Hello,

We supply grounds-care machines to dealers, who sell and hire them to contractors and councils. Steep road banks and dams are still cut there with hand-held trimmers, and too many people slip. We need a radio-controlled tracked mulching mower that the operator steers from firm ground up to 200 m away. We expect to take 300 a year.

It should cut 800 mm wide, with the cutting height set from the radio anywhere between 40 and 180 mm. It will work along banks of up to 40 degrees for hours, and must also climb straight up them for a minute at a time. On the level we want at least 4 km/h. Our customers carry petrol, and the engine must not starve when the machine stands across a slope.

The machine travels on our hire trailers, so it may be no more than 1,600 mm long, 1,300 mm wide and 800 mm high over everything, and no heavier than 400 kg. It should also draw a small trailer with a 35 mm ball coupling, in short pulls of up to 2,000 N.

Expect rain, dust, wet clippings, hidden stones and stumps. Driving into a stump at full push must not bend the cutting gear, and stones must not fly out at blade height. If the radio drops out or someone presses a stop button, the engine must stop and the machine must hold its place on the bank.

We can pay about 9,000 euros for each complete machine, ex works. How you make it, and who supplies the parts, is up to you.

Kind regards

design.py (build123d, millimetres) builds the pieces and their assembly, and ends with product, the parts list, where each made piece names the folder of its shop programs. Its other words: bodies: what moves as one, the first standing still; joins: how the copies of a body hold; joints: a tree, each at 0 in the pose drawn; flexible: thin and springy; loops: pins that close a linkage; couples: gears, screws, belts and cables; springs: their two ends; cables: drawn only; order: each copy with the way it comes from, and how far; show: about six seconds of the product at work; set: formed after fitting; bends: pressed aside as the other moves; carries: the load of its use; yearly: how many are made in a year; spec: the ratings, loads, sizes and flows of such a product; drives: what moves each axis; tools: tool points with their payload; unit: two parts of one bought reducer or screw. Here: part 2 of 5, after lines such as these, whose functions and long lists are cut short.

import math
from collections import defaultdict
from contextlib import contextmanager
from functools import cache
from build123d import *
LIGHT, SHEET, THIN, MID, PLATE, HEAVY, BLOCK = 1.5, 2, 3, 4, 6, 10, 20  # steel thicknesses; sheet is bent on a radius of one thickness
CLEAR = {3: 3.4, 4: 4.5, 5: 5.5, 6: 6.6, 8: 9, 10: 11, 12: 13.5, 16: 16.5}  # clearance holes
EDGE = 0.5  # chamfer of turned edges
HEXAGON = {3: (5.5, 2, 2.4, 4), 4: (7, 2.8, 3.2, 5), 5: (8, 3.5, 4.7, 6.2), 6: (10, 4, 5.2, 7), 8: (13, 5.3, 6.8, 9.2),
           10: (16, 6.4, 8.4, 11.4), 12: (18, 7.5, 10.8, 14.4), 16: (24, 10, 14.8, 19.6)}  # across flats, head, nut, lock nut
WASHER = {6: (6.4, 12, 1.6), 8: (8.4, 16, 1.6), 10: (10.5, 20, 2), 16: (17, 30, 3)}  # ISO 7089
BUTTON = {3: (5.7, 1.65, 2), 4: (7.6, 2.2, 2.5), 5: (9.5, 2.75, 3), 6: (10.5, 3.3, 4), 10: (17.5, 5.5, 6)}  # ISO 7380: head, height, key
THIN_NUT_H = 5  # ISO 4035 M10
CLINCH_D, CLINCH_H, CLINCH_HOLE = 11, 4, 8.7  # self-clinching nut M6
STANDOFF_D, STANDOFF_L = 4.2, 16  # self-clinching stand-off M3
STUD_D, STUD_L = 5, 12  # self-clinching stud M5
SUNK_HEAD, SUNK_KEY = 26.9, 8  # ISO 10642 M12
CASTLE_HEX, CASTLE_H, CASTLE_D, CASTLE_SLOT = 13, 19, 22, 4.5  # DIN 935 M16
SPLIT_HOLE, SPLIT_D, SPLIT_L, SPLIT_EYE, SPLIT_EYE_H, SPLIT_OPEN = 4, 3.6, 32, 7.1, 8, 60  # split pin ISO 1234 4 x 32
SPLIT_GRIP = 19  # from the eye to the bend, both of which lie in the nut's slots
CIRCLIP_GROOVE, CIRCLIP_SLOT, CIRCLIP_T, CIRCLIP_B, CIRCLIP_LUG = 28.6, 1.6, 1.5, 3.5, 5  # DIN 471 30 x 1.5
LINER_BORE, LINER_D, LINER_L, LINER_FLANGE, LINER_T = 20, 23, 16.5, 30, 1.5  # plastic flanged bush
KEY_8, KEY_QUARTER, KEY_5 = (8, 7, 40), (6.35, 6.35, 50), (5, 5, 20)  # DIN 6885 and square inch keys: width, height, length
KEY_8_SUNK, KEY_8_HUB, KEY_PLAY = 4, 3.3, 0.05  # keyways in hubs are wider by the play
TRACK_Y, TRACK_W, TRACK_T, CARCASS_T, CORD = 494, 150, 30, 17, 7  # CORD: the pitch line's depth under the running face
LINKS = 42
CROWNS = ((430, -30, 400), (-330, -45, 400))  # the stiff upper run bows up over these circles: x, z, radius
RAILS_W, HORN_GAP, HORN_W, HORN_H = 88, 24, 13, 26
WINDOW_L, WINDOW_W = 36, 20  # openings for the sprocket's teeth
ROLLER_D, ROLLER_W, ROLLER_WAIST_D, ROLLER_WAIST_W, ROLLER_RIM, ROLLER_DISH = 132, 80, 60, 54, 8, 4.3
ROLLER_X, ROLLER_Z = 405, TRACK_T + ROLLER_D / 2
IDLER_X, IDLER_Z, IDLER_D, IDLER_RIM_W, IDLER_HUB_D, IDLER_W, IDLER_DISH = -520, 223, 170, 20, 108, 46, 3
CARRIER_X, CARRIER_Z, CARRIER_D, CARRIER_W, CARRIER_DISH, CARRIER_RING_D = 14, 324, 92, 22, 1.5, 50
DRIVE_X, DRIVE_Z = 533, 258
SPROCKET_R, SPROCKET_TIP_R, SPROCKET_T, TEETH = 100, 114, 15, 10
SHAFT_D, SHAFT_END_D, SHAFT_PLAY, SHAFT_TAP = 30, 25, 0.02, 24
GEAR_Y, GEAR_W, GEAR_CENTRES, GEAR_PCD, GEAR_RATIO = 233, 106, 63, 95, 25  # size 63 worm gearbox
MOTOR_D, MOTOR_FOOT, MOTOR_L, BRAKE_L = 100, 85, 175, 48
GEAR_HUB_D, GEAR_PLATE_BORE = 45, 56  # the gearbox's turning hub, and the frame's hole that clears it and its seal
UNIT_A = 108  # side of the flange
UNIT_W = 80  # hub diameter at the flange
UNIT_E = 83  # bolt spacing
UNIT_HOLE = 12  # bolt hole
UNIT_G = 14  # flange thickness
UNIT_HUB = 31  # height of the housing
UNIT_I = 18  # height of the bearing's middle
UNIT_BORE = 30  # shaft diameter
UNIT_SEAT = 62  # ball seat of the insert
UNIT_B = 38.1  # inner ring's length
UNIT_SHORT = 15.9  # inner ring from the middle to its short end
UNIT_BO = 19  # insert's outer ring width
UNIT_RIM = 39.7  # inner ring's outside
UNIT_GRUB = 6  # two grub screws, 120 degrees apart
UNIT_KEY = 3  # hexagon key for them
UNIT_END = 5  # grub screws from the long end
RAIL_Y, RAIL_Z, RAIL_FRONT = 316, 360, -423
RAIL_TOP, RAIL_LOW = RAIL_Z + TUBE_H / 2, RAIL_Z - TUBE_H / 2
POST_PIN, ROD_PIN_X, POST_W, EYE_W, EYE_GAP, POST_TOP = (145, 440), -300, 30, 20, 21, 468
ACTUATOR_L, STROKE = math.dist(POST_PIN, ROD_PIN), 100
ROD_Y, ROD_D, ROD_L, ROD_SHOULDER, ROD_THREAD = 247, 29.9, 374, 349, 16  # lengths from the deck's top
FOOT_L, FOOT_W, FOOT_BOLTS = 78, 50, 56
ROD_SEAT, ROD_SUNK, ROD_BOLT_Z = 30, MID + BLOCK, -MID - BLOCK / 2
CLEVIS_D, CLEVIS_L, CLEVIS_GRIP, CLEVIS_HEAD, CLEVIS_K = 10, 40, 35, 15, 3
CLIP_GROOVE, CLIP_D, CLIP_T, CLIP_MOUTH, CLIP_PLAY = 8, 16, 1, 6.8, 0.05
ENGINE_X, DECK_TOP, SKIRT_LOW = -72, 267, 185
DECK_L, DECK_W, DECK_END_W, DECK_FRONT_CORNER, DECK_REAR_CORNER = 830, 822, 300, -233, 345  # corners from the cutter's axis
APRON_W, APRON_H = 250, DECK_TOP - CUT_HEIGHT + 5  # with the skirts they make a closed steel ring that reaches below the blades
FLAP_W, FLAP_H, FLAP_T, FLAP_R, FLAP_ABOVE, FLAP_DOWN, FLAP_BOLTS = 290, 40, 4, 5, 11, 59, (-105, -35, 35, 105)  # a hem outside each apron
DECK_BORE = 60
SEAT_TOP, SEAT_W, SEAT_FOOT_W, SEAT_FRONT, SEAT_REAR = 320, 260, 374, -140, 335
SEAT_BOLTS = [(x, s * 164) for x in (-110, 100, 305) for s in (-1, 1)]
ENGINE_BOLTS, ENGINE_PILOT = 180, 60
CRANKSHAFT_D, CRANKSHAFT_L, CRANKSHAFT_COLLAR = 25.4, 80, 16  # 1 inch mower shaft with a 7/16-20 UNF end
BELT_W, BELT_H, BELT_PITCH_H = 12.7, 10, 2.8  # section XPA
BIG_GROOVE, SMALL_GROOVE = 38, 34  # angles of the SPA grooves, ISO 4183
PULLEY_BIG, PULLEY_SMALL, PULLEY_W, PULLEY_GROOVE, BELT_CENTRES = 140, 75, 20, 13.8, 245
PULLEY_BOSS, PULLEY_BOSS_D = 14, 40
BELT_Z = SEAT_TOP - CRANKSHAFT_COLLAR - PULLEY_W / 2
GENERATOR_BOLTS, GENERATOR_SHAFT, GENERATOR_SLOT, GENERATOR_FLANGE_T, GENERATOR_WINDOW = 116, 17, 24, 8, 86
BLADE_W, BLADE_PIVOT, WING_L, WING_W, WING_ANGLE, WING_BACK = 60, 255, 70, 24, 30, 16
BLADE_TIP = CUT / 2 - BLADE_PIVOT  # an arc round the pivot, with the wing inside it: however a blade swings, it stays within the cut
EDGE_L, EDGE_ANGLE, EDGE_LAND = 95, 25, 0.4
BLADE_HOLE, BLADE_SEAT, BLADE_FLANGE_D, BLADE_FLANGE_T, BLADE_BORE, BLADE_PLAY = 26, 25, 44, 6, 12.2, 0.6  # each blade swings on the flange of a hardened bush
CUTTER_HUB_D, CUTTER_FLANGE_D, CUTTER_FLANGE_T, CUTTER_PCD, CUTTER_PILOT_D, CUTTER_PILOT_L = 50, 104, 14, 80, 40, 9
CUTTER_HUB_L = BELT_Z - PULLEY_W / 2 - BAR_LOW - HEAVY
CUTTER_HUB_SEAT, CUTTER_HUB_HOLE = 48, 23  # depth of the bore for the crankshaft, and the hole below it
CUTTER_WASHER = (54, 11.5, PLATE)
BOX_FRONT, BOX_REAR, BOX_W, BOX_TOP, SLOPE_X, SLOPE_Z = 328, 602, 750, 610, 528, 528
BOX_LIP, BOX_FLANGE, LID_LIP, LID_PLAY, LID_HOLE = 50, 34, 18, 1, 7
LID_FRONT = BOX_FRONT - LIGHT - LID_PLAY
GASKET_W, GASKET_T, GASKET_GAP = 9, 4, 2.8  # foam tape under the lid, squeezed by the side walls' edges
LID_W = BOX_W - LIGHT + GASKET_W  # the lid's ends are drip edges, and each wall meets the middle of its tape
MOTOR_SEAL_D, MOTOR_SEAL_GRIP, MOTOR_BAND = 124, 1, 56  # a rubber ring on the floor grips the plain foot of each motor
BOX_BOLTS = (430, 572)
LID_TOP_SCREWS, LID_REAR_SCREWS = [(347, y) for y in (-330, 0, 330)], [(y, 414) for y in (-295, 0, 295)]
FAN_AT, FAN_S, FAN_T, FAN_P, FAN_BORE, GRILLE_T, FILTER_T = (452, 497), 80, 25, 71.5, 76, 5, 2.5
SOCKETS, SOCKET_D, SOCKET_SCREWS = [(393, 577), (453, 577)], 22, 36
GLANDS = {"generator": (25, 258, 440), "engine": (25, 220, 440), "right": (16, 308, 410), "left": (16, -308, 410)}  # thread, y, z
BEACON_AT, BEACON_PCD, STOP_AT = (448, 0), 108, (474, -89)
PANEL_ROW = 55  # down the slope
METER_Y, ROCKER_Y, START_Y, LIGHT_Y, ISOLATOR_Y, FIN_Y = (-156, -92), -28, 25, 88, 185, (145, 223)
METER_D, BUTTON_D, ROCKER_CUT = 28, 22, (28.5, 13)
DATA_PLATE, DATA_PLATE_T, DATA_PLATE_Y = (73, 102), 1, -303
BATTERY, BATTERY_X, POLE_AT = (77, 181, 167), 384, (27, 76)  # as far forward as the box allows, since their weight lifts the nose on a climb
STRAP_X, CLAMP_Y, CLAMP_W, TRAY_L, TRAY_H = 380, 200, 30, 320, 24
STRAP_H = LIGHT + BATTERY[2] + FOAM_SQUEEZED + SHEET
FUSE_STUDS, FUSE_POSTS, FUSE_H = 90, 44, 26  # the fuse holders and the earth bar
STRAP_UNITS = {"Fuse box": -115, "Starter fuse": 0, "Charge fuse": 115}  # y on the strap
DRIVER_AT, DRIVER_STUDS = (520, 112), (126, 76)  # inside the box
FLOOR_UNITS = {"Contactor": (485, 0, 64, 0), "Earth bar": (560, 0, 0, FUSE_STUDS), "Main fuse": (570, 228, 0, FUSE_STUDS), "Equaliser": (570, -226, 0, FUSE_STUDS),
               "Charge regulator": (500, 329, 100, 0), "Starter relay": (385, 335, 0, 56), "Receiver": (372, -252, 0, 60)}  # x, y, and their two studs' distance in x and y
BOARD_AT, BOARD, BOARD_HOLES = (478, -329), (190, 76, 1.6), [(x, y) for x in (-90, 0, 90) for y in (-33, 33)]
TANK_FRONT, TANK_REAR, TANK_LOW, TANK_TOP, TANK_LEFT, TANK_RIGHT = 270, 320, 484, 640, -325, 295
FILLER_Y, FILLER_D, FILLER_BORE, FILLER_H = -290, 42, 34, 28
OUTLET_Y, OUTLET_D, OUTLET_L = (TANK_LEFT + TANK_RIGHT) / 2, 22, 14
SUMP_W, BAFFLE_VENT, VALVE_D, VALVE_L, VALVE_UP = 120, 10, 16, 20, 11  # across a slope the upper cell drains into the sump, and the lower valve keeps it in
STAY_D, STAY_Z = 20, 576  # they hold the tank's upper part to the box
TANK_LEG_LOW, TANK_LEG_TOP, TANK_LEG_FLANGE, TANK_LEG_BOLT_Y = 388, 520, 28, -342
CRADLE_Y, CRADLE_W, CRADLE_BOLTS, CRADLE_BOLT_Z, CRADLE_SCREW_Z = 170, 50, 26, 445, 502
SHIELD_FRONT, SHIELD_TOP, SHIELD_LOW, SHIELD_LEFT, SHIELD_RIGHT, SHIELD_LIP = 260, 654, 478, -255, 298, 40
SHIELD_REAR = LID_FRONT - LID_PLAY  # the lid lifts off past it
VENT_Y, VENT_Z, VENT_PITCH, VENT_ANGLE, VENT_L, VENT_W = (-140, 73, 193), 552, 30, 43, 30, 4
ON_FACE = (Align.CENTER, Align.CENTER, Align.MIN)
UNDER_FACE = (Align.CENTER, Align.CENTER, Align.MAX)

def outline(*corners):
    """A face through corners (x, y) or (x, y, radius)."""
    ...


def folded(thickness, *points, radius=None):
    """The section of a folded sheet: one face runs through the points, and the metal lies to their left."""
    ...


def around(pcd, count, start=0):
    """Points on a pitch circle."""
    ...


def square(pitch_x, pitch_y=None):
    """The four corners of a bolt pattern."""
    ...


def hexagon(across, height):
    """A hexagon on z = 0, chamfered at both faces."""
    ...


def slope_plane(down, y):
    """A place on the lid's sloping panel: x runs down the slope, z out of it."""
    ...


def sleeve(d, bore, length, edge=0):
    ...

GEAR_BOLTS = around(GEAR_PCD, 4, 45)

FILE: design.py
# Deck and cutter: the origin of the deck's pieces lies on the cutter's axis

DECK_HALF = [(-DECK_L / 2, DECK_END_W / 2), (DECK_FRONT_CORNER, DECK_W / 2), (DECK_REAR_CORNER, DECK_W / 2), (DECK_L / 2, DECK_END_W / 2)]


def skirt_line():
    """The skirt's outer face: its ends turn in, and are welded edge to edge to the aprons."""
    return [(DECK_L / 2, APRON_W / 2), *DECK_HALF[::-1], (-DECK_L / 2, APRON_W / 2)]


@cache
def make_deck_top():
    end, bend = DECK_L / 2, 2 * MID
    half = [(end, APRON_W / 2 + MID), *[(*corner, 2 * THIN) for corner in DECK_HALF[::-1]], (-end, APRON_W / 2 + MID)]
    inner = [(end - bend - MID, APRON_W / 2), (end - bend - MID, APRON_W / 2 + MID), *half, (bend + MID - end, APRON_W / 2 + MID), (bend + MID - end, APRON_W / 2)]
    with BuildPart() as deck:
        with BuildSketch(Plane.XZ):
            add(folded(MID, (end, -APRON_H), (end, 0), (-end, 0), (-end, -APRON_H)))
        extrude(amount=APRON_W / 2, both=True)
        with BuildSketch():
            add(outline(*inner, *[(p[0], -p[1], *p[2:]) for p in inner[::-1]]))
        extrude(amount=-MID)
        with BuildSketch():
            Circle(DECK_BORE / 2)
            with Locations(*SEAT_BOLTS):
                Circle(CLEAR[10] / 2)
            with Locations((0, -ROD_Y), (0, ROD_Y)):
                Circle(ROD_SEAT / 2)
                with GridLocations(FOOT_BOLTS, 0, 2, 1):
                    Circle(CLEAR[8] / 2)
        extrude(amount=-MID, mode=Mode.SUBTRACT)
        with BuildSketch(Plane.YZ):
            with Locations(*[(y, -FLAP_DOWN) for y in FLAP_BOLTS]):
                Circle(6 / 2)  # for flush studs M6
        extrude(amount=DECK_L, both=True, mode=Mode.SUBTRACT)
    return deck.part


SKIRT_H = DECK_TOP - MID - SKIRT_LOW


@cache
def make_skirt():
    with BuildPart() as skirt:
        with BuildSketch():
            add(folded(THIN, *skirt_line()))
        extrude(amount=SKIRT_H / 2, both=True)
    return skirt.part


@cache
def make_flap():
    with BuildPart() as flap:
        with BuildSketch():
            with Locations((0, FLAP_ABOVE - FLAP_H / 2)):
                RectangleRounded(FLAP_W, FLAP_H, FLAP_R)
        extrude(amount=FLAP_T)
        with Locations(*[(y, 0) for y in FLAP_BOLTS]):
            Hole(CLEAR[6] / 2)
    return flap.part


@cache
def make_flap_strip():
    with BuildPart() as strip:
        with BuildSketch():
            RectangleRounded(FLAP_W, 2 * FLAP_ABOVE, FLAP_R)
        extrude(amount=THIN)
        with Locations(*[(y, 0) for y in FLAP_BOLTS]):
            Hole(CLEAR[6] / 2)
    return strip.part


@cache
def make_engine_seat():
    foot = DECK_TOP + MID - SEAT_TOP
    with BuildPart() as seat:
        with BuildSketch(Plane.YZ.offset(SEAT_FRONT)):
            add(folded(MID, (SEAT_FOOT_W / 2, foot), (SEAT_W / 2, foot), (SEAT_W / 2, 0), (-SEAT_W / 2, 0), (-SEAT_W / 2, foot), (-SEAT_FOOT_W / 2, foot)))
        extrude(amount=SEAT_REAR - SEAT_FRONT)
        Hole(ENGINE_PILOT / 2 + 0.25)
        with Locations(*square(ENGINE_BOLTS), *SEAT_BOLTS):
            Hole(CLEAR[10] / 2)
        with BuildSketch():  # the generator slides to tension its belt, and lifts out with its pulley
            with Locations((BELT_CENTRES, 0)):
                SlotCenterToCenter(GENERATOR_SLOT, GENERATOR_WINDOW)
                with Locations(*square(GENERATOR_BOLTS)):
                    SlotCenterToCenter(GENERATOR_SLOT, CLEAR[8])
        extrude(amount=-MID, mode=Mode.SUBTRACT)
    return seat.part


def pulley_rim(pitch_d, angle):
    """The rim of a pulley with one SPA groove, from the upper face down."""
    top = pitch_d / 2 + BELT_PITCH_H
    floor = BELT_W / 2 - PULLEY_GROOVE * math.tan(math.radians(angle / 2))
    half = [(top - EDGE, PULLEY_W / 2), (top, PULLEY_W / 2 - EDGE), (top, BELT_W / 2), (top - PULLEY_GROOVE, floor)]
    return half + [(r, -z) for r, z in half[::-1]]


QUARTER_KEYWAY, SMALL_KEYWAY = CRANKSHAFT_D / 2 + 3, GENERATOR_SHAFT / 2 + 2.3  # floors of the hubs' keyways, from the axis
PULLEY_SCREW_Z = -PULLEY_W / 2 - PULLEY_BOSS / 2


@cache
def make_engine_pulley():
    with BuildPart() as pulley:
        with BuildSketch(Plane.XZ):
            add(outline((CRANKSHAFT_D / 2, PULLEY_W / 2 - EDGE), (CRANKSHAFT_D / 2 + EDGE, PULLEY_W / 2), *pulley_rim(PULLEY_BIG, BIG_GROOVE), (CRANKSHAFT_D / 2, -PULLEY_W / 2)))
        revolve(axis=Axis.Z)
        Box(QUARTER_KEYWAY, KEY_QUARTER[0] + KEY_PLAY, PULLEY_W, align=(Align.MIN, Align.CENTER, Align.CENTER), mode=Mode.SUBTRACT)
    return pulley.part


@cache
def make_generator_pulley():
    low, bore = -PULLEY_W / 2 - PULLEY_BOSS, GENERATOR_SHAFT / 2
    with BuildPart() as pulley:
        with BuildSketch(Plane.XZ):
            add(outline((bore, PULLEY_W / 2 - EDGE), (bore + EDGE, PULLEY_W / 2), *pulley_rim(PULLEY_SMALL, SMALL_GROOVE), (PULLEY_BOSS_D / 2, -PULLEY_W / 2),
                        (PULLEY_BOSS_D / 2, low + EDGE), (PULLEY_BOSS_D / 2 - EDGE, low), (bore, low)))
        revolve(axis=Axis.Z)
        Box(SMALL_KEYWAY, KEY_5[0] + KEY_PLAY, 3 * PULLEY_W, align=(Align.MIN, Align.CENTER, Align.CENTER), mode=Mode.SUBTRACT)
        with Locations(Plane.YZ.shift_origin((0, 0, PULLEY_SCREW_Z))):
            Cylinder(6 / 2, PULLEY_BOSS_D, align=UNDER_FACE, mode=Mode.SUBTRACT)  # M6 set screw, opposite the key
    return pulley.part


CUTTER_BOLTS = around(CUTTER_PCD, 4, 45)


@cache
def make_cutter_hub():
    bore, boss, flange, pilot = CRANKSHAFT_D / 2, CUTTER_HUB_D / 2, CUTTER_FLANGE_D / 2, CUTTER_PILOT_D / 2
    with BuildPart() as hub:
        with BuildSketch(Plane.XZ):
            add(outline((bore, CUTTER_HUB_L - CUTTER_HUB_SEAT), (CUTTER_HUB_HOLE / 2, CUTTER_HUB_L - CUTTER_HUB_SEAT), (CUTTER_HUB_HOLE / 2, -CUTTER_PILOT_L),
                        (pilot - 1, -CUTTER_PILOT_L), (pilot, 1 - CUTTER_PILOT_L), (pilot, 0), (flange, 0), (flange, CUTTER_FLANGE_T - 1), (flange - 1, CUTTER_FLANGE_T),
                        (boss, CUTTER_FLANGE_T), (boss, CUTTER_HUB_L - 1), (boss - 1, CUTTER_HUB_L), (bore + EDGE, CUTTER_HUB_L), (bore, CUTTER_HUB_L - EDGE)))
        revolve(axis=Axis.Z)
        Box(QUARTER_KEYWAY, KEY_QUARTER[0] + KEY_PLAY, 3 * CUTTER_HUB_L, align=(Align.MIN, Align.CENTER, Align.CENTER), mode=Mode.SUBTRACT)
        with Locations(*CUTTER_BOLTS):
            Hole(10 / 2)  # M10
    return hub.part


@cache
def make_blade_bar():
    end = BLADE_PIVOT + BLADE_W / 2
    with BuildPart() as bar:
        with BuildSketch():
            add(outline((end, BLADE_W / 2, 28), (0, 56, 200), (-end, BLADE_W / 2, 28), (-end, -BLADE_W / 2, 28), (0, -56, 200), (end, -BLADE_W / 2, 28)))
        extrude(amount=HEAVY)
        Hole(CUTTER_PILOT_D / 2 + 0.1)
        with Locations(*CUTTER_BOLTS):
            Hole(CLEAR[10] / 2)
        with GridLocations(2 * BLADE_PIVOT, 0, 2, 1):
            Hole(BLADE_BORE / 2)
    return bar.part


@cache
def make_cutter_washer():
    """It is hard, since it carries the cutter bolt's pull across the bar's bore."""
    return sleeve(*CUTTER_WASHER)


def blade_blank():
    """The blade before its edge is ground: pivot at the origin, the wing on the trailing side."""
    half, angle = BLADE_W / 2, math.radians(WING_ANGLE)
    with BuildPart() as blade:
        with BuildSketch():
            add(outline((-half, -half, 28), (BLADE_TIP + 1, -half), (BLADE_TIP + 1, half), (-half, half, 28)))
            Circle(BLADE_TIP, mode=Mode.INTERSECT)
        extrude(amount=MID)
        with BuildSketch(Plane.YZ.offset(BLADE_TIP - WING_BACK - WING_L)):
            add(folded(MID, (half, 0), (half + 8, 0), (half + 8 + WING_W * math.cos(angle), WING_W * math.sin(angle)), radius=2.5 * MID))
        extrude(amount=WING_L)
        Hole(BLADE_HOLE / 2)
    return blade.part


@cache
def make_blade():
    with BuildPart() as blade:
        add(blade_blank())
        with BuildSketch(Plane.YZ.offset(BLADE_TIP)):
            add(outline((-BLADE_W / 2, EDGE_LAND), (-BLADE_W / 2 + MID / math.tan(math.radians(EDGE_ANGLE)), MID + EDGE_LAND), (-BLADE_W / 2, MID + EDGE_LAND)))
        extrude(amount=-EDGE_L, mode=Mode.SUBTRACT)
    return blade.part


# Control box

MOTOR_X = DRIVE_X - GEAR_CENTRES
DRIVER_HOLES = {s: [(DRIVER_AT[0] + x, s * DRIVER_AT[1] + y) for x, y in square(*DRIVER_STUDS)] for s in (-1, 1)}
STUDS = DRIVER_HOLES[-1] + DRIVER_HOLES[1] + [(x + s * dx / 2, y + s * dy / 2) for x, y, dx, dy in FLOOR_UNITS.values() for s in (-1, 1)]
STRAP_STUDS = [y + s * FUSE_STUDS / 2 for y in STRAP_UNITS.values() for s in (-1, 1)]
STANDOFFS = [(BOARD_AT[0] + x, BOARD_AT[1] + y) for x, y in BOARD_HOLES]
CRADLE_HOLES = [(s * CRADLE_Y + k * CRADLE_BOLTS / 2, CRADLE_BOLT_Z) for s in (-1, 1) for k in (-1, 1)]
TANK_BOLTS = CRADLE_HOLES + [(TANK_LEG_BOLT_Y, CRADLE_BOLT_Z)]


@cache
def make_box_tub():
    top, rear = BOX_TOP - LIGHT, BOX_REAR - LIGHT
    with BuildPart() as tub:
        with BuildSketch(Plane.XZ):
            add(folded(LIGHT, (BOX_FRONT + BOX_FLANGE, top), (BOX_FRONT, top), (BOX_FRONT, RAIL_TOP), (rear, RAIL_TOP), (rear, RAIL_TOP + BOX_LIP)))
        extrude(amount=BOX_W / 2 - LIGHT, both=True)
        with BuildSketch(Plane.XY.offset(RAIL_TOP)):  # floor
            for d, points in ((MOTOR_D + 4, [(MOTOR_X, -GEAR_Y), (MOTOR_X, GEAR_Y)]), (CLEAR[8], [(x, s * RAIL_Y) for x in BOX_BOLTS for s in (-1, 1)]),
                              (STUD_D, STUDS), (STANDOFF_D, STANDOFFS), (CLINCH_HOLE, [(STRAP_X, -CLAMP_Y), (STRAP_X, CLAMP_Y)])):
                with Locations(*points):
                    Circle(d / 2)
        extrude(amount=LIGHT, mode=Mode.SUBTRACT)
        with BuildSketch(Plane.YZ.offset(BOX_FRONT)):  # front wall
            for thread, y, z in GLANDS.values():
                with Locations((y, z)):
                    Circle(thread / 2 + 0.1)
            with Locations(*TANK_BOLTS):
                Circle(CLINCH_HOLE / 2)
            with Locations((-CRADLE_Y, STAY_Z), (CRADLE_Y, STAY_Z)):
                Circle(CLEAR[6] / 2)
        extrude(amount=LIGHT, mode=Mode.SUBTRACT)
        with BuildSketch(Plane.XY.offset(top)):
            with Locations(*LID_TOP_SCREWS):
                Circle(CLINCH_HOLE / 2)
        extrude(amount=-LIGHT, mode=Mode.SUBTRACT)
        with BuildSketch(Plane.YZ.offset(rear)):
            with Locations(*LID_REAR_SCREWS):
                Circle(CLINCH_HOLE / 2)
        extrude(amount=-LIGHT, mode=Mode.SUBTRACT)
    return tub.part


def under_lid(depth):
    """The line that runs this far inside the lid's face, from the tub's lip to its flange."""
    slope = math.atan2(BOX_TOP - SLOPE_Z, BOX_REAR - SLOPE_X)
    rear, top = BOX_REAR - depth, BOX_TOP - depth
    return [(rear, RAIL_TOP + BOX_LIP), (rear, SLOPE_Z - depth * math.tan(math.pi / 4 - slope / 2)), (SLOPE_X - depth * math.tan(slope / 2), top), (BOX_FRONT + BOX_FLANGE, top)]


def box_wall(sockets):
    top, rear = BOX_TOP - LIGHT, BOX_REAR - LIGHT
    with BuildPart() as wall:
        with BuildSketch():
            add(outline((BOX_FRONT, RAIL_TOP, 2 * LIGHT), (rear, RAIL_TOP, 2 * LIGHT), (rear, RAIL_TOP + BOX_LIP), *under_lid(LIGHT + GASKET_GAP),
                        (BOX_FRONT + BOX_FLANGE, top), (BOX_FRONT, top, 2 * LIGHT)))
        extrude(amount=LIGHT)
        with Locations(FAN_AT):
            Hole(FAN_BORE / 2)
            with Locations(*square(FAN_P)):
                Hole(CLEAR[4] / 2)
        for socket in sockets:
            with Locations(socket):
                Hole(SOCKET_D / 2 + 0.15)
                with GridLocations(SOCKET_SCREWS, 0, 2, 1):
                    Hole(CLEAR[3] / 2)
    return wall.part


@cache
def make_left_wall():
    return box_wall(SOCKETS)


@cache
def make_right_wall():
    return box_wall([])


BEACON_HOLES = around(BEACON_PCD, 3, 30)


@cache
def make_lid():
    with BuildPart() as lid:
        with BuildSketch(Plane.XZ):
            add(folded(LIGHT, (BOX_REAR, RAIL_TOP + 1), (BOX_REAR, SLOPE_Z), (SLOPE_X, BOX_TOP), (LID_FRONT, BOX_TOP), (LID_FRONT, BOX_TOP - LID_LIP)))
        extrude(amount=LID_W / 2, both=True)
        with BuildSketch(Plane.XY.offset(BOX_TOP)):
            with Locations(*LID_TOP_SCREWS):
                Circle(LID_HOLE / 2)
            with Locations(STOP_AT):
                Circle(BUTTON_D / 2 + 0.15)
            with Locations(BEACON_AT):
                Circle(9)  # the beacon's cable spigot
                with Locations(*BEACON_HOLES):
                    Circle(CLEAR[4] / 2)
        extrude(amount=-LIGHT, mode=Mode.SUBTRACT)
        with BuildSketch(slope_plane(PANEL_ROW, 0)):  # panel holes of 22 and 28
            with Locations(*[(0, y) for y in METER_Y]):
                Circle(METER_D / 2 + 0.15)
            with Locations(*[(0, y) for y in (START_Y, LIGHT_Y, ISOLATOR_Y)]):
                Circle(BUTTON_D / 2 + 0.15)
            with Locations((0, ROCKER_Y)):
                Rectangle(*ROCKER_CUT)
        extrude(amount=-LIGHT, mode=Mode.SUBTRACT)
        with BuildSketch(Plane.YZ.offset(BOX_REAR)):
            with Locations(*LID_REAR_SCREWS):
                Circle(LID_HOLE / 2)
        extrude(amount=-LIGHT, mode=Mode.SUBTRACT)
    return lid.part


@cache
def make_switch_fin():
    with BuildPart() as fin:
        with BuildSketch():
            add(outline((-42, 0), (30, 0), (8, 40, 12), (-40, 46, 5)))
        extrude(amount=SHEET)
    return fin.part


@cache
def make_data_plate():
    with BuildPart() as plate:
        with BuildSketch():
            RectangleRounded(*DATA_PLATE, 2)
        extrude(amount=DATA_PLATE_T)
    return plate.part


@cache
def make_battery_strap():
    side, top, end = BATTERY[1] + SHEET + 0.5, STRAP_H, CLAMP_Y + 12
    with BuildPart() as strap:
        with BuildSketch(Plane.YZ):
            add(folded(SHEET, (end, SHEET), (side, SHEET), (side, top), (-side, top), (-side, SHEET), (-end, SHEET)))
        extrude(amount=CLAMP_W / 2, both=True)
        with Locations((0, -CLAMP_Y), (0, CLAMP_Y)):
            Hole(CLEAR[6] / 2)
        with Locations(*[(0, y) for y in STRAP_STUDS]):
            Hole(STUD_D / 2)
    return strap.part


@cache
def make_battery_tray():
    side = BATTERY[0] / 2 + LIGHT + 0.5
    with BuildPart() as tray:
        with BuildSketch(Plane.XZ):
            add(folded(LIGHT, (-side, TRAY_H), (-side, 0), (side, 0), (side, TRAY_H)))
        extrude(amount=TRAY_L / 2, both=True)
    return tray.part


@cache
def make_motor_seal():
    return sleeve(MOTOR_SEAL_D, MOTOR_D - MOTOR_SEAL_GRIP, FLAP_T)


@cache
def make_control_board():
    with BuildPart() as board:
        with BuildSketch():
            Rectangle(*BOARD[:2])
        extrude(amount=BOARD[2])
        with Locations(*BOARD_HOLES):
            Hole(3.2 / 2)
    return board.part


# Fuel tank

TANK_X = (TANK_FRONT + TANK_REAR) / 2


def tank_half(points, port, port_y, port_z):
    """One of the two angles that make the tank's four long walls."""
    with BuildPart() as half:
        with BuildSketch(Plane.XZ.offset(-TANK_LEFT - LIGHT)):
            add(folded(LIGHT, *points))
        extrude(amount=-(TANK_RIGHT - TANK_LEFT - 2 * LIGHT))
        with Locations((TANK_X, port_y, port_z)):
            Cylinder(port / 2, 2 * LIGHT, mode=Mode.SUBTRACT)
    return half.part


@cache
def make_tank_top():
    return tank_half([(TANK_REAR - LIGHT, TANK_TOP), (TANK_FRONT, TANK_TOP), (TANK_FRONT, TANK_LOW + LIGHT)], FILLER_BORE - 2, FILLER_Y, TANK_TOP)


@cache
def make_tank_bottom():
    return tank_half([(TANK_FRONT, TANK_LOW), (TANK_REAR, TANK_LOW), (TANK_REAR, TANK_TOP)], 12, OUTLET_Y, TANK_LOW)


@cache
def make_tank_end():
    with BuildPart() as end:
        with BuildSketch():
            add(outline((TANK_FRONT, TANK_LOW, 1), (TANK_REAR, TANK_LOW, 2 * LIGHT), (TANK_REAR, TANK_TOP, 1), (TANK_FRONT, TANK_TOP, 2 * LIGHT)))
        extrude(amount=LIGHT)
    return end.part


VALVE_Z = TANK_LOW + LIGHT + VALVE_UP


@cache
def make_tank_baffle():  # air, and fuel from a full tank, pass over it
    front, rear, low, top = TANK_FRONT + LIGHT, TANK_REAR - LIGHT, TANK_LOW + LIGHT, TANK_TOP - LIGHT - BAFFLE_VENT
    with BuildPart() as baffle:
        with BuildSketch():
            add(outline((front, low), (rear, low, LIGHT), (rear, top, 2), (front, top, 2)))
        extrude(amount=LIGHT)
        with Locations((TANK_X, VALVE_Z)):
            Hole(VALVE_D / 2)
    return baffle.part


@cache
def make_tank_stay():
    return sleeve(STAY_D, 6, BOX_FRONT - TANK_REAR)  # M6


@cache
def make_tank_leg():
    """It carries the tank's overhanging left end."""
    with BuildPart() as leg:
        with BuildSketch(Plane.XY.offset(TANK_LEG_LOW)):
            add(folded(THIN, (BOX_FRONT, TANK_LEFT - TANK_LEG_FLANGE), (BOX_FRONT, TANK_LEFT), (TANK_FRONT, TANK_LEFT)))
        extrude(amount=TANK_LEG_TOP - TANK_LEG_LOW)
        with BuildSketch(Plane.YZ.offset(BOX_FRONT)):
            with Locations((TANK_LEG_BOLT_Y, CRADLE_BOLT_Z)):
                Circle(CLEAR[6] / 2)
        extrude(amount=-THIN, mode=Mode.SUBTRACT)
    return leg.part


FILLER_THREAD, FILLER_RELIEF = 10, 1.2


@cache
def make_filler_neck():
    r, relief = FILLER_D / 2, FILLER_H - FILLER_THREAD
    with BuildPart() as neck:
        with BuildSketch(Plane.XZ):  # M42 x 1.5 for the cap
            add(outline((FILLER_BORE / 2, 0), (r, 0), (r, relief - 3), (r - FILLER_RELIEF, relief - 3), (r - FILLER_RELIEF, relief), (r, relief), (r, FILLER_H - 1), (r - 1, FILLER_H), (FILLER_BORE / 2, FILLER_H)))
        revolve(axis=Axis.Z)
    return neck.part


@cache
def make_outlet_boss():
    return sleeve(OUTLET_D, 10, OUTLET_L)  # M10 for the fuel cock


@cache
def make_tank_cradle():
    front, under = SHIELD_FRONT + LIGHT, TANK_LOW - MID
    with BuildPart() as cradle:
        with BuildSketch(Plane.XZ):
            add(folded(MID, (front, CRADLE_SCREW_Z + 10), (front, under), (BOX_FRONT - MID, under), (BOX_FRONT - MID, CRADLE_BOLT_Z - 14)))
        extrude(amount=CRADLE_W / 2, both=True)
        with BuildSketch(Plane.YZ.offset(BOX_FRONT)):
            with Locations((-CRADLE_BOLTS / 2, CRADLE_BOLT_Z), (CRADLE_BOLTS / 2, CRADLE_BOLT_Z)):
                Circle(CLEAR[6] / 2)
        extrude(amount=-MID, mode=Mode.SUBTRACT)
        with BuildSketch(Plane.YZ.offset(front)):
            with Locations((0, CRADLE_SCREW_Z)):
                Circle(4 / 2)  # M4 for the shield
        extrude(amount=MID, mode=Mode.SUBTRACT)
    return cradle.part


@cache
def make_heat_shield():
    rise = VENT_PITCH * math.tan(math.radians(VENT_ANGLE))
    with BuildPart() as shield:
        with BuildSketch(Plane.XZ.offset(-SHIELD_LEFT)):
            add(folded(LIGHT, (SHIELD_REAR, SHIELD_TOP - SHIELD_LIP), (SHIELD_REAR, SHIELD_TOP), (SHIELD_FRONT, SHIELD_TOP), (SHIELD_FRONT, SHIELD_LOW)))
        extrude(amount=SHIELD_LEFT - SHIELD_RIGHT)
        with BuildSketch(Plane.YZ.offset(SHIELD_FRONT)):
            with Locations(*[(y, VENT_Z) for y in VENT_Y]):  # three diamonds of slots
                for lean in (-1, 1):
                    with Locations(*[(lean * VENT_PITCH * (i + j), rise * (j - i)) for i in (-1, 0, 1) for j in (-0.5, 0.5)]):
                        SlotOverall(VENT_L, VENT_W, rotation=lean * VENT_ANGLE)
            with Locations((-CRADLE_Y, CRADLE_SCREW_Z), (CRADLE_Y, CRADLE_SCREW_Z)):
                Circle(CLEAR[4] / 2)
        extrude(amount=LIGHT, mode=Mode.SUBTRACT)
    return shield.part


@cache
def make_shield_end():
    with BuildPart() as end:
        with BuildSketch():
            add(outline((SHIELD_FRONT, SHIELD_LOW, 2), (SHIELD_REAR, SHIELD_LOW, 2), (SHIELD_REAR, SHIELD_TOP, 2 * LIGHT), (SHIELD_FRONT, SHIELD_TOP, 2 * LIGHT)))
        extrude(amount=LIGHT)
    return end.part


# Bought: fasteners, bearings and bushes

@cache
def make_bolt(d, length):
    across, head = HEXAGON[round(d) if d in HEXAGON else 10][:2]
    with BuildPart() as bolt:
        Cylinder(d / 2, length, align=UNDER_FACE)
        chamfer(bolt.edges().sort_by(Axis.Z)[0], 0.6)
        add(hexagon(across, head))
    return bolt.part


@cache
def make_button_screw(d, length):
    head, height, key = BUTTON[d]
    with BuildPart() as screw:
        with BuildSketch(Plane.XZ):
            with BuildLine():
                Polyline((0.65 * key, height), (0, height), (0, -length), (0.38 * d, -length), (d / 2, 0.12 * d - length), (d / 2, 0), (head / 2, 0), (head / 2, 0.15 * height))
                RadiusArc((head / 2, 0.15 * height), (0.65 * key, height), -0.6 * head)
            make_face()
        revolve(axis=Axis.Z)
        with BuildSketch(Plane.XY.offset(height)):
            RegularPolygon(key / 2, 6, major_radius=False)
        extrude(amount=-0.6 * height, mode=Mode.SUBTRACT)
    return screw.part


@cache
def make_sunk_screw(d, length):
    with BuildPart() as screw:
        with BuildSketch(Plane.XZ):
            add(outline((0, 0), (0, -length), (0.4 * d, -length), (d / 2, 0.1 * d - length), (d / 2, (d - SUNK_HEAD) / 2), (SUNK_HEAD / 2, 0)))
        revolve(axis=Axis.Z)
        with BuildSketch():
            RegularPolygon(SUNK_KEY / 2, 6, major_radius=False)
        extrude(amount=-4.5, mode=Mode.SUBTRACT)
    return screw.part


@cache
def make_set_screw(d, length):
    with BuildPart() as screw:
        Cylinder(d / 2, length, align=UNDER_FACE)
        chamfer(screw.edges().sort_by(Axis.Z)[0], 0.6)
        with BuildSketch():
            RegularPolygon(d / 4, 6, major_radius=False)
        extrude(amount=-3.5, mode=Mode.SUBTRACT)
    return screw.part


@cache
def make_nut(d):
    with BuildPart() as nut:
        add(hexagon(HEXAGON[d][0], HEXAGON[d][2]))
        Hole(d / 2)
    return nut.part

@cache
def make_thin_nut(d):
    with BuildPart() as nut:
        add(hexagon(HEXAGON[d][0], THIN_NUT_H))
        Hole(d / 2)
    return nut.part


@cache
def make_lock_nut(d):
    across, _, plain, height = HEXAGON[d]
    with BuildPart() as nut:
        add(hexagon(across, plain))
        with Locations((0, 0, plain)):
            Cone(0.47 * across, 0.4 * across, height - plain, align=ON_FACE)
        Hole(d / 2)
    return nut.part


@cache
def make_castle_nut(d):
    with BuildPart() as nut:
        add(hexagon(HEXAGON[d][0], CASTLE_HEX))
        Cylinder(CASTLE_D / 2, CASTLE_H, align=ON_FACE)
        Hole(d / 2)
        with Locations((0, 0, CASTLE_HEX)):
            with PolarLocations(0, 3, angular_range=180):
                Box(CASTLE_SLOT, 2 * CASTLE_D, CASTLE_H, align=ON_FACE, mode=Mode.SUBTRACT)
    return nut.part


@cache
def make_split_pin():
    """Half-round wire: the eye stands on the origin, and the legs run down through the nut's crown and are bent apart behind it."""
    gap, turn = 0.01 * SPLIT_D, math.radians(SPLIT_OPEN)
    inside, centre = (SPLIT_EYE - SPLIT_D) / 2 + gap, SPLIT_EYE_H - SPLIT_EYE / 2
    foot = (centre ** 2 + gap ** 2 - inside ** 2) / (2 * (inside - gap))
    x, z = (foot + gap) * inside / (foot + inside), foot * centre / (foot + inside)
    tail = SPLIT_L - SPLIT_GRIP - SPLIT_D * turn
    with BuildPart() as pin:
        for s in (1, -1):
            with BuildSketch() as section:
                Circle(SPLIT_D / 2)
                with Locations((s * (gap - SPLIT_D), 0)):
                    Rectangle(2 * SPLIT_D, 2 * SPLIT_D, mode=Mode.SUBTRACT)
            with BuildLine(Plane.XZ) as leg:
                straight = Line((s * gap, 0), (s * gap, -SPLIT_GRIP))
                bend = TangentArc(straight @ 1, (s * (gap + SPLIT_D * (1 - math.cos(turn))), -SPLIT_GRIP - SPLIT_D * math.sin(turn)), tangent=(0, -1))
                Line(bend @ 1, bend @ 1 + (bend % 1) * tail)
            sweep(section.sketch, path=leg.line)
        with BuildLine(Plane.XZ) as loop:
            neck = TangentArc((-gap, 0), (-x, z), tangent=(0, 1))
            eye = TangentArc((-x, z), (x, z), tangent=neck % 1)
            TangentArc((x, z), (gap, 0), tangent=eye % 1)
        sweep(section.sketch, path=loop.line)
    return pin.part


@cache
def make_circlip():
    inner = CIRCLIP_GROOVE / 2
    with BuildPart() as ring:
        with BuildSketch():
            with Locations((0, 0.2 * CIRCLIP_B)):
                Circle(inner + 0.8 * CIRCLIP_B)
            Rectangle(12, inner + CIRCLIP_LUG, align=(Align.CENTER, Align.MAX))
            Circle(inner + CIRCLIP_LUG, mode=Mode.INTERSECT)
            Circle(inner, mode=Mode.SUBTRACT)
            Rectangle(4, 2 * inner, align=(Align.CENTER, Align.MAX), mode=Mode.SUBTRACT)
            with Locations((-4, -inner - 2), (4, -inner - 2)):
                Circle(1, mode=Mode.SUBTRACT)  # for the pliers
        extrude(amount=CIRCLIP_T)
    return ring.part


@cache
def make_washer(d):
    bore, outside, thickness = WASHER[d]
    return sleeve(outside, bore, thickness)


@cache
def make_clinch_nut():
    with BuildPart() as nut:
        Cylinder(CLINCH_D / 2, CLINCH_H, align=ON_FACE)
        Cylinder(CLINCH_HOLE / 2, 0.9, align=UNDER_FACE)
        Hole(6 / 2)
    return nut.part


@cache
def make_standoff():
    return sleeve(STANDOFF_D, 3, STANDOFF_L)


@cache
def make_stud(d, length):
    with BuildPart() as stud:
        Cylinder(d / 2, length, align=ON_FACE)
        chamfer(stud.edges().sort_by(Axis.Z)[-1], 0.6)
    return stud.part


@cache
def make_inner_ring(bearing):
    return sleeve(bearing[3], bearing[0], bearing[2])


@cache
def make_outer_ring(bearing):
    return sleeve(bearing[1], bearing[3] + 0.2, bearing[2], 0.3)


@cache
def make_liner():
    with BuildPart() as bush:
        Cylinder(LINER_D / 2, LINER_L - LINER_T, align=UNDER_FACE)
        chamfer(bush.edges().sort_by(Axis.Z)[0], 0.7)
        Cylinder(LINER_FLANGE / 2, LINER_T, align=ON_FACE)
        Hole(LINER_BORE / 2)
    return bush.part


@cache
def make_key(size):
    with BuildPart() as key:
        with BuildSketch():
            SlotOverall(size[2], size[0])
        extrude(amount=size[1])
        chamfer(key.edges().group_by(Axis.Z)[0] + key.edges().group_by(Axis.Z)[-1], 0.3)
    return key.part


@cache
def make_clevis_pin():
    with BuildPart() as pin:
        Cylinder(CLEVIS_D / 2, CLEVIS_L, align=(Align.CENTER, Align.CENTER, Align.MAX))
        Cylinder(CLEVIS_HEAD / 2, CLEVIS_K, align=ON_FACE)
        ends = pin.edges().group_by(Axis.Z)
        chamfer(ends[0] + ends[-1], 2 * EDGE)
        with BuildSketch(Plane.XY.offset(-CLEVIS_GRIP)):
            Circle(CLEVIS_D)
            Circle(CLIP_GROOVE / 2, mode=Mode.SUBTRACT)
        extrude(amount=-CLIP_T - CLIP_PLAY, mode=Mode.SUBTRACT)
    return pin.part


@cache
def make_e_clip():
    with BuildPart() as clip:
        with BuildSketch():
            Circle(CLIP_D / 2)
            Circle(CLIP_GROOVE / 2, mode=Mode.SUBTRACT)
            Rectangle(CLIP_D, CLIP_MOUTH, align=(Align.MIN, Align.CENTER), mode=Mode.SUBTRACT)
        extrude(amount=CLIP_T)
    return clip.part


def make_unit_housing():
    with BuildPart() as housing:
        with BuildSketch():
            RectangleRounded(UNIT_A, UNIT_A, (UNIT_A - UNIT_E) / 2)
        extrude(amount=UNIT_G)
        fillet(housing.edges().group_by(Axis.Z)[-1], 1.5)
        with Locations((0, 0, UNIT_G)):
            Cone(UNIT_W / 2 - 0.5, 0.46 * UNIT_W, UNIT_HUB - UNIT_G, align=(Align.CENTER, Align.CENTER, Align.MIN))
        with Locations(Pos(0, 0, (UNIT_G + UNIT_HUB) / 2 + 1) * Rot(0, 0, -90) * Rot(0, 90, 0)):  # the grease nipple
            Cylinder(3.5, UNIT_W / 2 + 4, align=(Align.CENTER, Align.CENTER, Align.MIN))
            Cylinder(2.2, UNIT_W / 2 + 8, align=(Align.CENTER, Align.CENTER, Align.MIN))
        with Locations((0, 0, UNIT_I)):
            Sphere(UNIT_SEAT / 2 + 0.05, mode=Mode.SUBTRACT)  # the insert swivels in this seat
        with Locations((0, 0, UNIT_I / 2)):
            Box(UNIT_SEAT + 0.1, UNIT_BO + 0.6, UNIT_I, mode=Mode.SUBTRACT)  # the insert goes in here, turned on edge
        Cylinder(0.42 * UNIT_A, 0.7 * UNIT_G, mode=Mode.SUBTRACT)  # the back is hollow
        with GridLocations(UNIT_E, UNIT_E, 2, 2):
            Cylinder(UNIT_HOLE / 2, 3 * UNIT_G, mode=Mode.SUBTRACT)
    return housing.part


def make_unit_outer_ring():
    with BuildPart() as ring:
        Sphere(UNIT_SEAT / 2)
        Cylinder(UNIT_SEAT, UNIT_BO, mode=Mode.INTERSECT)
        Cylinder(UNIT_RIM / 2 + 0.05, UNIT_BO, mode=Mode.SUBTRACT)
        with Locations((0, 0, -UNIT_BO / 2), (0, 0, UNIT_BO / 2)):
            Cylinder(0.2 * UNIT_RIM + 0.3 * UNIT_SEAT, 2.4, mode=Mode.SUBTRACT)  # the seals lie a little deep
    return Pos(0, 0, UNIT_I) * ring.part


def make_unit_inner_ring():
    with BuildPart() as ring:
        Cylinder(UNIT_RIM / 2, UNIT_B, align=(Align.CENTER, Align.CENTER, Align.MIN))
        chamfer(ring.edges().filter_by(GeomType.CIRCLE), 0.6)
        Cylinder(UNIT_BORE / 2, 3 * UNIT_B, mode=Mode.SUBTRACT)
        for turn in (-100, 20):
            side = Pos(0, 0, UNIT_B - UNIT_END) * Rot(0, 0, turn) * Pos(UNIT_RIM / 2, 0, 0) * Rot(0, 90, 0)
            with Locations(side):
                Cylinder(UNIT_GRUB / 2, 1.6, mode=Mode.SUBTRACT)  # a grub screw, just under the surface
            with BuildSketch(Plane(side)):
                RegularPolygon(UNIT_KEY / math.sqrt(3), 6)
            extrude(amount=-3, mode=Mode.SUBTRACT)
    return Pos(0, 0, UNIT_I - UNIT_SHORT) * ring.part


# Bought: track

TRACK_WHEELS = [(ROLLER_X, ROLLER_Z, ROLLER_D / 2), (DRIVE_X, DRIVE_Z, SPROCKET_R), CROWNS[0], (CARRIER_X, CARRIER_Z, CARRIER_D / 2), CROWNS[1],
                (IDLER_X, IDLER_Z, IDLER_D / 2), (-ROLLER_X, ROLLER_Z, ROLLER_D / 2)]


def track_wraps():
    """For each wheel: centre, radius, and the angles at which the track meets and leaves it."""
    leave = [math.atan2(b[1] - a[1], b[0] - a[0]) - math.acos((a[2] - b[2]) / math.dist(a[:2], b[:2])) for a, b in zip(TRACK_WHEELS, TRACK_WHEELS[1:] + TRACK_WHEELS[:1])]
    return [(Vector(x, z), r, leave[k - 1], leave[k - 1] + (leave[k] - leave[k - 1]) % math.tau) for k, (x, z, r) in enumerate(TRACK_WHEELS)]


def radial(angle):
    return Vector(math.cos(angle), math.sin(angle))


def track_stations(count):
    """Even places round the track, from the sprocket's rear tooth: x along the track, z outward."""
    wraps, runs = track_wraps(), []
    for (centre, r, start, end), after in zip(wraps, wraps[1:] + wraps[:1]):
        a, b = centre + radial(end) * r, after[0] + radial(end) * after[1]
        runs += [((r + CORD) * (end - start), lambda f, c=centre, r=r, s=start, e=end: (c + radial(s + f * (e - s)) * r, s + f * (e - s))),
                 ((b - a).length, lambda f, a=a, b=b, e=end: (a + (b - a) * f, e))]
    total = sum(length for length, _ in runs)
    first = runs[0][0] + runs[1][0] + (-wraps[1][2] % math.tau) * (SPROCKET_R + CORD)
    places = []
    for k in range(count):
        left = (first + k * total / count) % total
        for length, point in runs:
            if left <= length:
                at, angle = point(left / length)
                places.append(Location(Plane(at, radial(angle + math.pi / 2), radial(angle))))
                break
            left -= length
    return places


@cache
def make_track():
    edge, rails, wraps = TRACK_W / 2, RAILS_W / 2, track_wraps()
    with BuildPart() as lug:  # wide near the middle, narrow at the edge
        for height, wide, narrow, inner, outer in ((CARCASS_T - 5, 30, 21, 11, edge - 0.2), (TRACK_T, 21, 9, 14, edge - 4)):
            with BuildSketch(Plane.XY.offset(height)):
                Polygon((-wide, inner), (wide, inner), (wide, 42), (narrow, 54), (narrow, outer), (-narrow, outer), (-narrow, 54), (-wide, 42), align=None)
        loft(ruled=True)
    with BuildPart() as horns:
        with BuildSketch(Plane.XZ.offset(HORN_GAP / 2), Plane.XZ.offset(-HORN_GAP / 2 - HORN_W)):
            Polygon((-16, 3), (-8, -HORN_H), (8, -HORN_H), (16, 3), align=None)
        extrude(amount=HORN_W)
    stations = track_stations(2 * LINKS)
    with BuildPart() as track:
        with BuildLine() as path:
            for (centre, r, start, end), after in zip(wraps, wraps[1:] + wraps[:1]):
                ThreePointArc(*[centre + radial(a) * r for a in (start, (start + end) / 2, end)])
                Line(centre + radial(end) * r, after[0] + radial(end) * after[1])
        with BuildSketch(Plane((0, TRACK_T, 0), (0, 0, 1), (1, 0, 0))):
            half = [(rails, 0), (rails + 8, 4), (edge - 2, 6), (edge, 8), (edge, CARCASS_T)]
            add(outline(*half, *[(-w, v) for w, v in half[::-1]]))
        sweep(path=path.wire())
        add([place * Rot(0, 0, 180 * (k % 2)) * lug.part for k, place in enumerate(stations)] + [place * horns.part for place in stations[1::2]])
        with Locations(*stations[::2]):
            Box(WINDOW_L, WINDOW_W, 2 * CARCASS_T + 2, mode=Mode.SUBTRACT)
        split(bisect_by=Plane.XZ, keep=Keep.BOTTOM)  # the lugs under the end rollers are pressed flat
    return track.part


# Bought: gearmotor. Its output axis is y, and the motor stands up at -x

WORM_AT = (-GEAR_CENTRES, 0)
WHEEL_D, WORM_D = 96, 29


@cache
def make_gearbox_case():
    with BuildPart() as case:
        with BuildSketch(Plane.XZ):
            add(outline((60, -66, 10), (60, 66, 10), (-100, 66, 4), (-100, -66, 10)))
        extrude(amount=GEAR_W / 2 - 6, both=True)
        with Locations(Plane.XZ):
            Cylinder(56, GEAR_W)
        with Locations((*WORM_AT, 66)):
            Cylinder(36, MOTOR_FOOT - 66 - 8, align=ON_FACE)
        with BuildSketch(Plane.XY.offset(MOTOR_FOOT)):
            with Locations(WORM_AT):
                RectangleRounded(MOTOR_D, MOTOR_D, 10)
        extrude(amount=-8)
        with Locations((*WORM_AT, -66)):
            Cylinder(30, 8, align=UNDER_FACE)
        with Locations(Plane.XZ):
            Cylinder(WHEEL_D / 2 + 1, 32, mode=Mode.SUBTRACT)
            Cylinder(GEAR_HUB_D / 2 + 0.1, GEAR_W, mode=Mode.SUBTRACT)
        with Locations((*WORM_AT, -56)):
            Cylinder(WORM_D / 2 + 0.1, 2 * MOTOR_FOOT, align=ON_FACE, mode=Mode.SUBTRACT)
        for s in (-1, 1):
            with BuildSketch(Plane.XZ.offset(s * GEAR_W / 2)):
                with Locations(*GEAR_BOLTS):
                    Circle(8 / 2)  # M8
            extrude(amount=-s * 18, mode=Mode.SUBTRACT)
    return case.part


@cache
def make_worm_wheel():
    with BuildPart() as wheel:
        with Locations(Plane.XZ):
            Cylinder(WHEEL_D / 2, 30)
            Cylinder(GEAR_HUB_D / 2, GEAR_W)
            Cylinder(SHAFT_END_D / 2, GEAR_W, mode=Mode.SUBTRACT)
        chamfer(wheel.edges().filter_by(GeomType.CIRCLE).group_by(SortBy.RADIUS)[0], 2 * EDGE)
        Box(SHAFT_END_D / 2 + KEY_8_HUB, GEAR_W, KEY_8[0], align=(Align.MIN, Align.CENTER, Align.CENTER), mode=Mode.SUBTRACT)
    return wheel.part


@cache
def make_motor_stator():
    with BuildPart() as stator:
        with BuildSketch(Plane.XY.offset(MOTOR_FOOT)):
            with Locations(WORM_AT):
                Circle(MOTOR_D / 2)
        extrude(amount=MOTOR_L)
        with BuildSketch(Plane.XY.offset(MOTOR_FOOT + MOTOR_BAND)):  # cooling flutes
            with Locations(WORM_AT):
                with PolarLocations(MOTOR_D / 2, 20):
                    Rectangle(8, 6)
        extrude(amount=MOTOR_L, mode=Mode.SUBTRACT)
        with Locations((*WORM_AT, MOTOR_FOOT)):
            Cylinder(WORM_D / 2 + 0.1, MOTOR_L, align=ON_FACE, mode=Mode.SUBTRACT)
        with Locations((*WORM_AT, MOTOR_FOOT + 22)):
            Cylinder(27, MOTOR_L - 44, align=ON_FACE, mode=Mode.SUBTRACT)
    return stator.part


@cache
def make_motor_rotor():
    with BuildPart() as rotor:
        with Locations((*WORM_AT, -55.9)):
            Cylinder(WORM_D / 2, MOTOR_FOOT + MOTOR_L + 80, align=ON_FACE)  # the worm is its lower end
        with Locations((*WORM_AT, MOTOR_FOOT + 22.2)):
            Cylinder(26, MOTOR_L - 44.4, align=ON_FACE)
    return rotor.part


@cache
def make_motor_brake():
    with BuildPart() as brake:
        with Locations((*WORM_AT, MOTOR_FOOT + MOTOR_L)):
            Cylinder(MOTOR_D / 2 - 3, BRAKE_L, align=ON_FACE)
            fillet(brake.edges().sort_by(Axis.Z)[-1], 5)
            Cylinder(WORM_D / 2 + 0.1, 26, align=ON_FACE, mode=Mode.SUBTRACT)
    return brake.part


# Bought: lift actuator. The rear pin is the origin, the rod points along x, the motor lies at +y

@cache
def make_actuator_case():
    with BuildPart() as case:
        with BuildSketch(Plane.YZ.offset(19)):
            SlotCenterPoint((26, 0), (0, 0), 47)
        extrude(amount=32)
        fillet(case.edges().group_by(Axis.X)[0], 5)
        with BuildSketch(Plane.YZ.offset(19)):  # the screws that hold its motor
            with Locations((52, -13), (52, 13)):
                RegularPolygon(4, 6)
        extrude(amount=-3)
        with BuildSketch():
            SlotCenterPoint((11, 0), (0, 0), 24)
            Circle(10.2 / 2, mode=Mode.SUBTRACT)
        extrude(amount=EYE_W / 2, both=True)
        with Locations(Plane.YZ.offset(51)):
            Cylinder(18, ACTUATOR_L - STROKE - 75, align=ON_FACE)
            Cylinder(10.1, ACTUATOR_L, align=ON_FACE, mode=Mode.SUBTRACT)
    return case.part


@cache
def make_actuator_motor():
    with BuildPart() as motor:
        with Locations(Plane.YZ.offset(51).shift_origin((51, 52, 0))):
            Cylinder(22, 112, align=ON_FACE)
        fillet(motor.edges().sort_by(Axis.X)[-1], 4)
        with BuildSketch(Plane.YZ.offset(64), Plane.YZ.offset(150)):  # the seams of its end caps
            with Locations((52, 0)):
                Circle(23)
                Circle(21.2, mode=Mode.SUBTRACT)
        extrude(amount=1.2, mode=Mode.SUBTRACT)
    return motor.part


@cache
def make_actuator_rod():
    with BuildPart() as rod:
        with Locations(Plane.YZ.offset(ACTUATOR_L + 13)):
            Cylinder(EYE_W / 2, ACTUATOR_L + 13 - STROKE - 51, align=UNDER_FACE)
        chamfer(rod.edges().sort_by(Axis.X)[-1], 2)
        with Locations((ACTUATOR_L, 0)):
            Hole(10.2 / 2)
    return rod.part


# Bought: engine. The origin is the crankshaft's axis on the mounting face

SHROUD_LOW, SHROUD_TOP, COLLAR_TOP, SCREEN_H, SCREEN_R = 175, 276, 288, 22, 98
SHROUD_SIDE = -135
SHROUD_ROWS = [(SHROUD_LOW, 0, 0), (205, 0.5, 3), (235, 2, 13), (257, 8, 31), (270, 19, 53), (SHROUD_TOP, 34, 78)]  # height, inset of the sides, inset of the nose
DIPSTICK_AT, FILTER_Z, FILTER_L = (102, -150), 140, 30
SHROUD_SCREWS, SHROUD_SCREW_Z = [(66, 156), (-113, 162), (-233, 131)], 200
SOLENOID_AT = (-85, SHROUD_SIDE - 42, 122)  # under the carburettor


@cache
def make_engine_block():
    with BuildPart() as block:
        with BuildSketch():
            RectangleRounded(230, 230, 30)
        extrude(amount=70)
        with BuildSketch(Plane.XY.offset(70)):
            RectangleRounded(212, 212, 45)
            with GridLocations(32, 0, 4, 1):
                Rectangle(5, 226)
            with GridLocations(0, 32, 1, 4):
                Rectangle(224, 5)
        extrude(amount=SHROUD_LOW - 70)
        with BuildSketch(Plane.YZ.offset(-100)):  # cylinder and rocker cover
            with Locations((0, 102)):
                RectangleRounded(100, 96, 30)
        extrude(amount=-200)
        fillet(block.edges().group_by(Axis.X)[0], 12)
        with BuildSketch(*[Plane.YZ.offset(x) for x in range(-128, -260, -13)]):  # cooling fins
            with Locations((0, 102)):
                RectangleRounded(140, 132, 20)
        extrude(amount=-4)
        Cylinder(ENGINE_PILOT / 2, 8, align=UNDER_FACE)
        Hole(32.2 / 2)
        with Locations(*square(ENGINE_BOLTS)):
            Cylinder(10 / 2, 26, align=ON_FACE, mode=Mode.SUBTRACT)  # M10
    return block.part


QUARTER_KEY_Z, QUARTER_KEY_FLOOR = -CRANKSHAFT_COLLAR - 4 - KEY_QUARTER[2] / 2, CRANKSHAFT_D / 2 - 3.6
UNF = 11.11


@cache
def make_crankshaft():
    with BuildPart() as shaft:
        r = CRANKSHAFT_D / 2 - 0.01
        with BuildSketch(Plane.XZ):  # with the flywheel
            add(outline((0, 40 - CRANKSHAFT_L), (UNF / 2, 40 - CRANKSHAFT_L), (UNF / 2, -CRANKSHAFT_L), (r - 1, -CRANKSHAFT_L), (r, 1 - CRANKSHAFT_L), (r, -CRANKSHAFT_COLLAR),
                        (21, -CRANKSHAFT_COLLAR), (21, -8.2), (16, -8.2), (16, SHROUD_LOW + 0.2), (92, SHROUD_LOW + 0.2), (92, SHROUD_LOW + 50), (0, SHROUD_LOW + 50)))
        revolve(axis=Axis.Z)
        with BuildSketch(Plane((QUARTER_KEY_FLOOR, 0, QUARTER_KEY_Z), (0, 0, 1), (1, 0, 0))):
            SlotOverall(KEY_QUARTER[2], KEY_QUARTER[0])
        extrude(amount=KEY_QUARTER[1], mode=Mode.SUBTRACT)
    return shaft.part


@cache
def make_engine_shroud():
    with BuildPart() as hump:  # the raised tongue over the cylinder
        with BuildSketch(Plane.XZ.offset(-72)):
            add(outline((0, SHROUD_LOW + 8), (0, COLLAR_TOP - 1), (-274, COLLAR_TOP - 1, 88), (-274, SHROUD_LOW + 8)))
        extrude(amount=150)
        fillet([e for e in hump.edges() if abs(e.tangent_at(0.5).Y) < 0.1 and e.center().Z > SHROUD_LOW + 9 and e.center().X < -1], 22)
    with BuildPart() as shroud:
        for z, inset, nose in SHROUD_ROWS:
            with BuildSketch(Plane.XY.offset(z)):
                add(outline((122 - inset, SHROUD_SIDE + inset, 85 - inset), (122 - inset, 155 - inset, 95 - inset), (-120 + nose / 3, 155 - inset, 150),
                            (nose - 282, 105 - inset, 60 - inset / 2), (nose - 282, SHROUD_SIDE + inset, 70 - inset / 2)))
        loft()
        add(hump.part)
        with BuildSketch(Plane.XY.offset(SHROUD_LOW)):  # ears for its screws
            with Locations(*[(x, y - 8) for x, y in SHROUD_SCREWS]):
                SlotCenterToCenter(16, 18, rotation=90)
        extrude(amount=SHROUD_SCREW_Z - SHROUD_LOW)
        with BuildSketch(Plane.XZ):
            add(outline((0, 240), (117, 240), (114, SHROUD_TOP + 2, 6), (SCREEN_R + 5, COLLAR_TOP), (0, COLLAR_TOP)))
        revolve(axis=Axis.Z)
        Cylinder(SCREEN_R - 4, COLLAR_TOP, align=ON_FACE, mode=Mode.SUBTRACT)
    return shroud.part


@cache
def make_shroud_screw():
    """The head of a flange screw M6."""
    with BuildPart() as head:
        Cylinder(7, 1.5, align=ON_FACE)
        add(hexagon(10, 7))
    return head.part


@cache
def make_fuel_solenoid():
    with BuildPart() as solenoid:
        with Locations(SOLENOID_AT):
            Cylinder(11, 36, align=UNDER_FACE)
        chamfer(solenoid.edges().sort_by(Axis.Z)[0], 2)
    return solenoid.part


@cache
def make_fan_screen():
    top = COLLAR_TOP + SCREEN_H
    with BuildPart() as screen:
        with BuildSketch(Plane.XZ):
            add(outline((SCREEN_R - 3, COLLAR_TOP), (SCREEN_R + 2, COLLAR_TOP), (SCREEN_R, top, 4), (0, top), (0, top - 3), (SCREEN_R - 4, top - 3)))
        revolve(axis=Axis.Z)
        with BuildSketch(Plane.XY.offset(top)):
            for r in range(30, 90, 10):
                add(Face(Wire.make_circle(r + 3), [Wire.make_circle(r - 2)]))
            with PolarLocations(50, 12):
                Rectangle(90, 4, mode=Mode.SUBTRACT)
        extrude(amount=-3, mode=Mode.SUBTRACT)
        with Locations((0, 0, COLLAR_TOP + 10)):
            with PolarLocations(SCREEN_R, 48):
                Box(14, 5, 12, mode=Mode.SUBTRACT)
    return screen.part


@cache
def make_air_filter():
    with BuildPart() as box:
        with BuildSketch(Plane.XY.offset(190)):
            with Locations((-140, SHROUD_SIDE - 45)):
                RectangleRounded(176, 82, 30)
        extrude(amount=80)
        fillet(box.edges().group_by(Axis.Z)[-1], 26)
        with BuildSketch(Plane.XY.offset(190)):  # the joint's rim, and the base on the carburettor
            with Locations((-140, SHROUD_SIDE - 45)):
                RectangleRounded(184, 90, 34)
        extrude(amount=-8)
        with BuildSketch(Plane.XY.offset(182)):
            with Locations((-140, SHROUD_SIDE - 42)):
                RectangleRounded(160, 72, 24)
        extrude(amount=-60)
        with Locations((-212, SHROUD_SIDE - 38, 240)):
            Cylinder(11, 36, align=ON_FACE)  # the cover's knob
    return box.part


@cache
def make_engine_fittings():
    """The black parts on the left: throttle bracket and dipstick tube."""
    with BuildPart() as fittings:
        with BuildSketch(Plane.XZ.offset(-SHROUD_SIDE)):
            add(outline((-40, 70, 8), (DIPSTICK_AT[0], 70, 8), (DIPSTICK_AT[0], 200, 8), (60, 238, 8), (-40, 238, 8)))
        extrude(amount=5)
        with Locations((*DIPSTICK_AT, 40)):
            Cylinder(12, 220, align=ON_FACE)
    return fittings.part


@cache
def make_throttle_linkage():
    with BuildPart() as linkage:
        with BuildSketch(Plane.XZ.offset(5 - SHROUD_SIDE)):
            for a, b in (((4, 232), (82, 130)), ((-28, 214), (44, 150)), ((-28, 160), (70, 146)), ((-26, 226), (-26, 160))):
                SlotCenterPoint((Vector(a) + Vector(b)) / 2, a, 6)
        extrude(amount=5)
        with BuildSketch(Plane.XZ.offset(5 - SHROUD_SIDE)):
            with Locations((4, 232), (30, 198), (70, 146), (-26, 160), (-26, 212), (20, 171)):
                RegularPolygon(8, 6)
        extrude(amount=11)
    return linkage.part


@cache
def make_choke_knob():
    with BuildPart() as knob:
        with BuildSketch(Plane.XZ.offset(-SHROUD_SIDE + 5)):
            with Locations((-28, 244)):
                RectangleRounded(22, 24, 6)
        extrude(amount=26)
    return knob.part


@cache
def make_oil_cap():
    with BuildPart() as cap:
        with Locations((*DIPSTICK_AT, 260)):
            Cylinder(22, 16, align=ON_FACE)
        fillet(cap.edges().sort_by(Axis.Z)[-1], 3)
        with Locations((*DIPSTICK_AT, 260)):
            with PolarLocations(22.4, 24):
                Cylinder(1.5, 12, align=ON_FACE, mode=Mode.SUBTRACT)  # grip
    return cap.part


@cache
def make_fuel_filter():
    with BuildPart() as body:
        with Locations(Plane.YZ.shift_origin((0, DIPSTICK_AT[1] - 25, FILTER_Z)).offset(DIPSTICK_AT[0])):
            Cylinder(13, FILTER_L)
            fillet(body.edges().filter_by(GeomType.CIRCLE), 5)
            Cylinder(3.5, 56)
    return body.part


@cache
def make_muffler():
    with BuildPart() as muffler:
        with BuildSketch(Plane.YZ.offset(-130)):
            with Locations((160, 100)):
                SlotOverall(120, 96, rotation=90)
        extrude(amount=-170)
        fillet(muffler.edges().group_by(Axis.X)[0] + muffler.edges().group_by(Axis.X)[-1], 10)
        with Locations(Plane.XZ.shift_origin((-275, 0, 102)).offset(-50)):
            Cylinder(12, 70, align=UNDER_FACE)  # from the exhaust port
        with Locations(Plane.YZ.shift_origin((0, 160, 80)).offset(-295)):
            Cylinder(13, 35, align=UNDER_FACE)
            Cylinder(11, 35, align=UNDER_FACE, mode=Mode.SUBTRACT)
    return muffler.part


@cache
def make_starter_motor():
    with BuildPart() as starter:
        with Locations((-70, 149, 75)):
            Cylinder(34, SHROUD_LOW - 75, align=ON_FACE)
        fillet(starter.edges().sort_by(Axis.Z)[0], 6)
    return starter.part


@cache
def make_oil_filter():
    with BuildPart() as can:
        with Locations(Plane.XZ.shift_origin((58, 0, 62)).offset(-115)):
            Cylinder(33, 66, align=UNDER_FACE)
        fillet(can.edges().sort_by(Axis.Y)[-1], 6)
    return can.part


# Bought: generator and belt

SMALL_KEY_Z, SMALL_KEY_FLOOR = BELT_Z - SEAT_TOP - 4, GENERATOR_SHAFT / 2 - 3
GENERATOR_H = 148
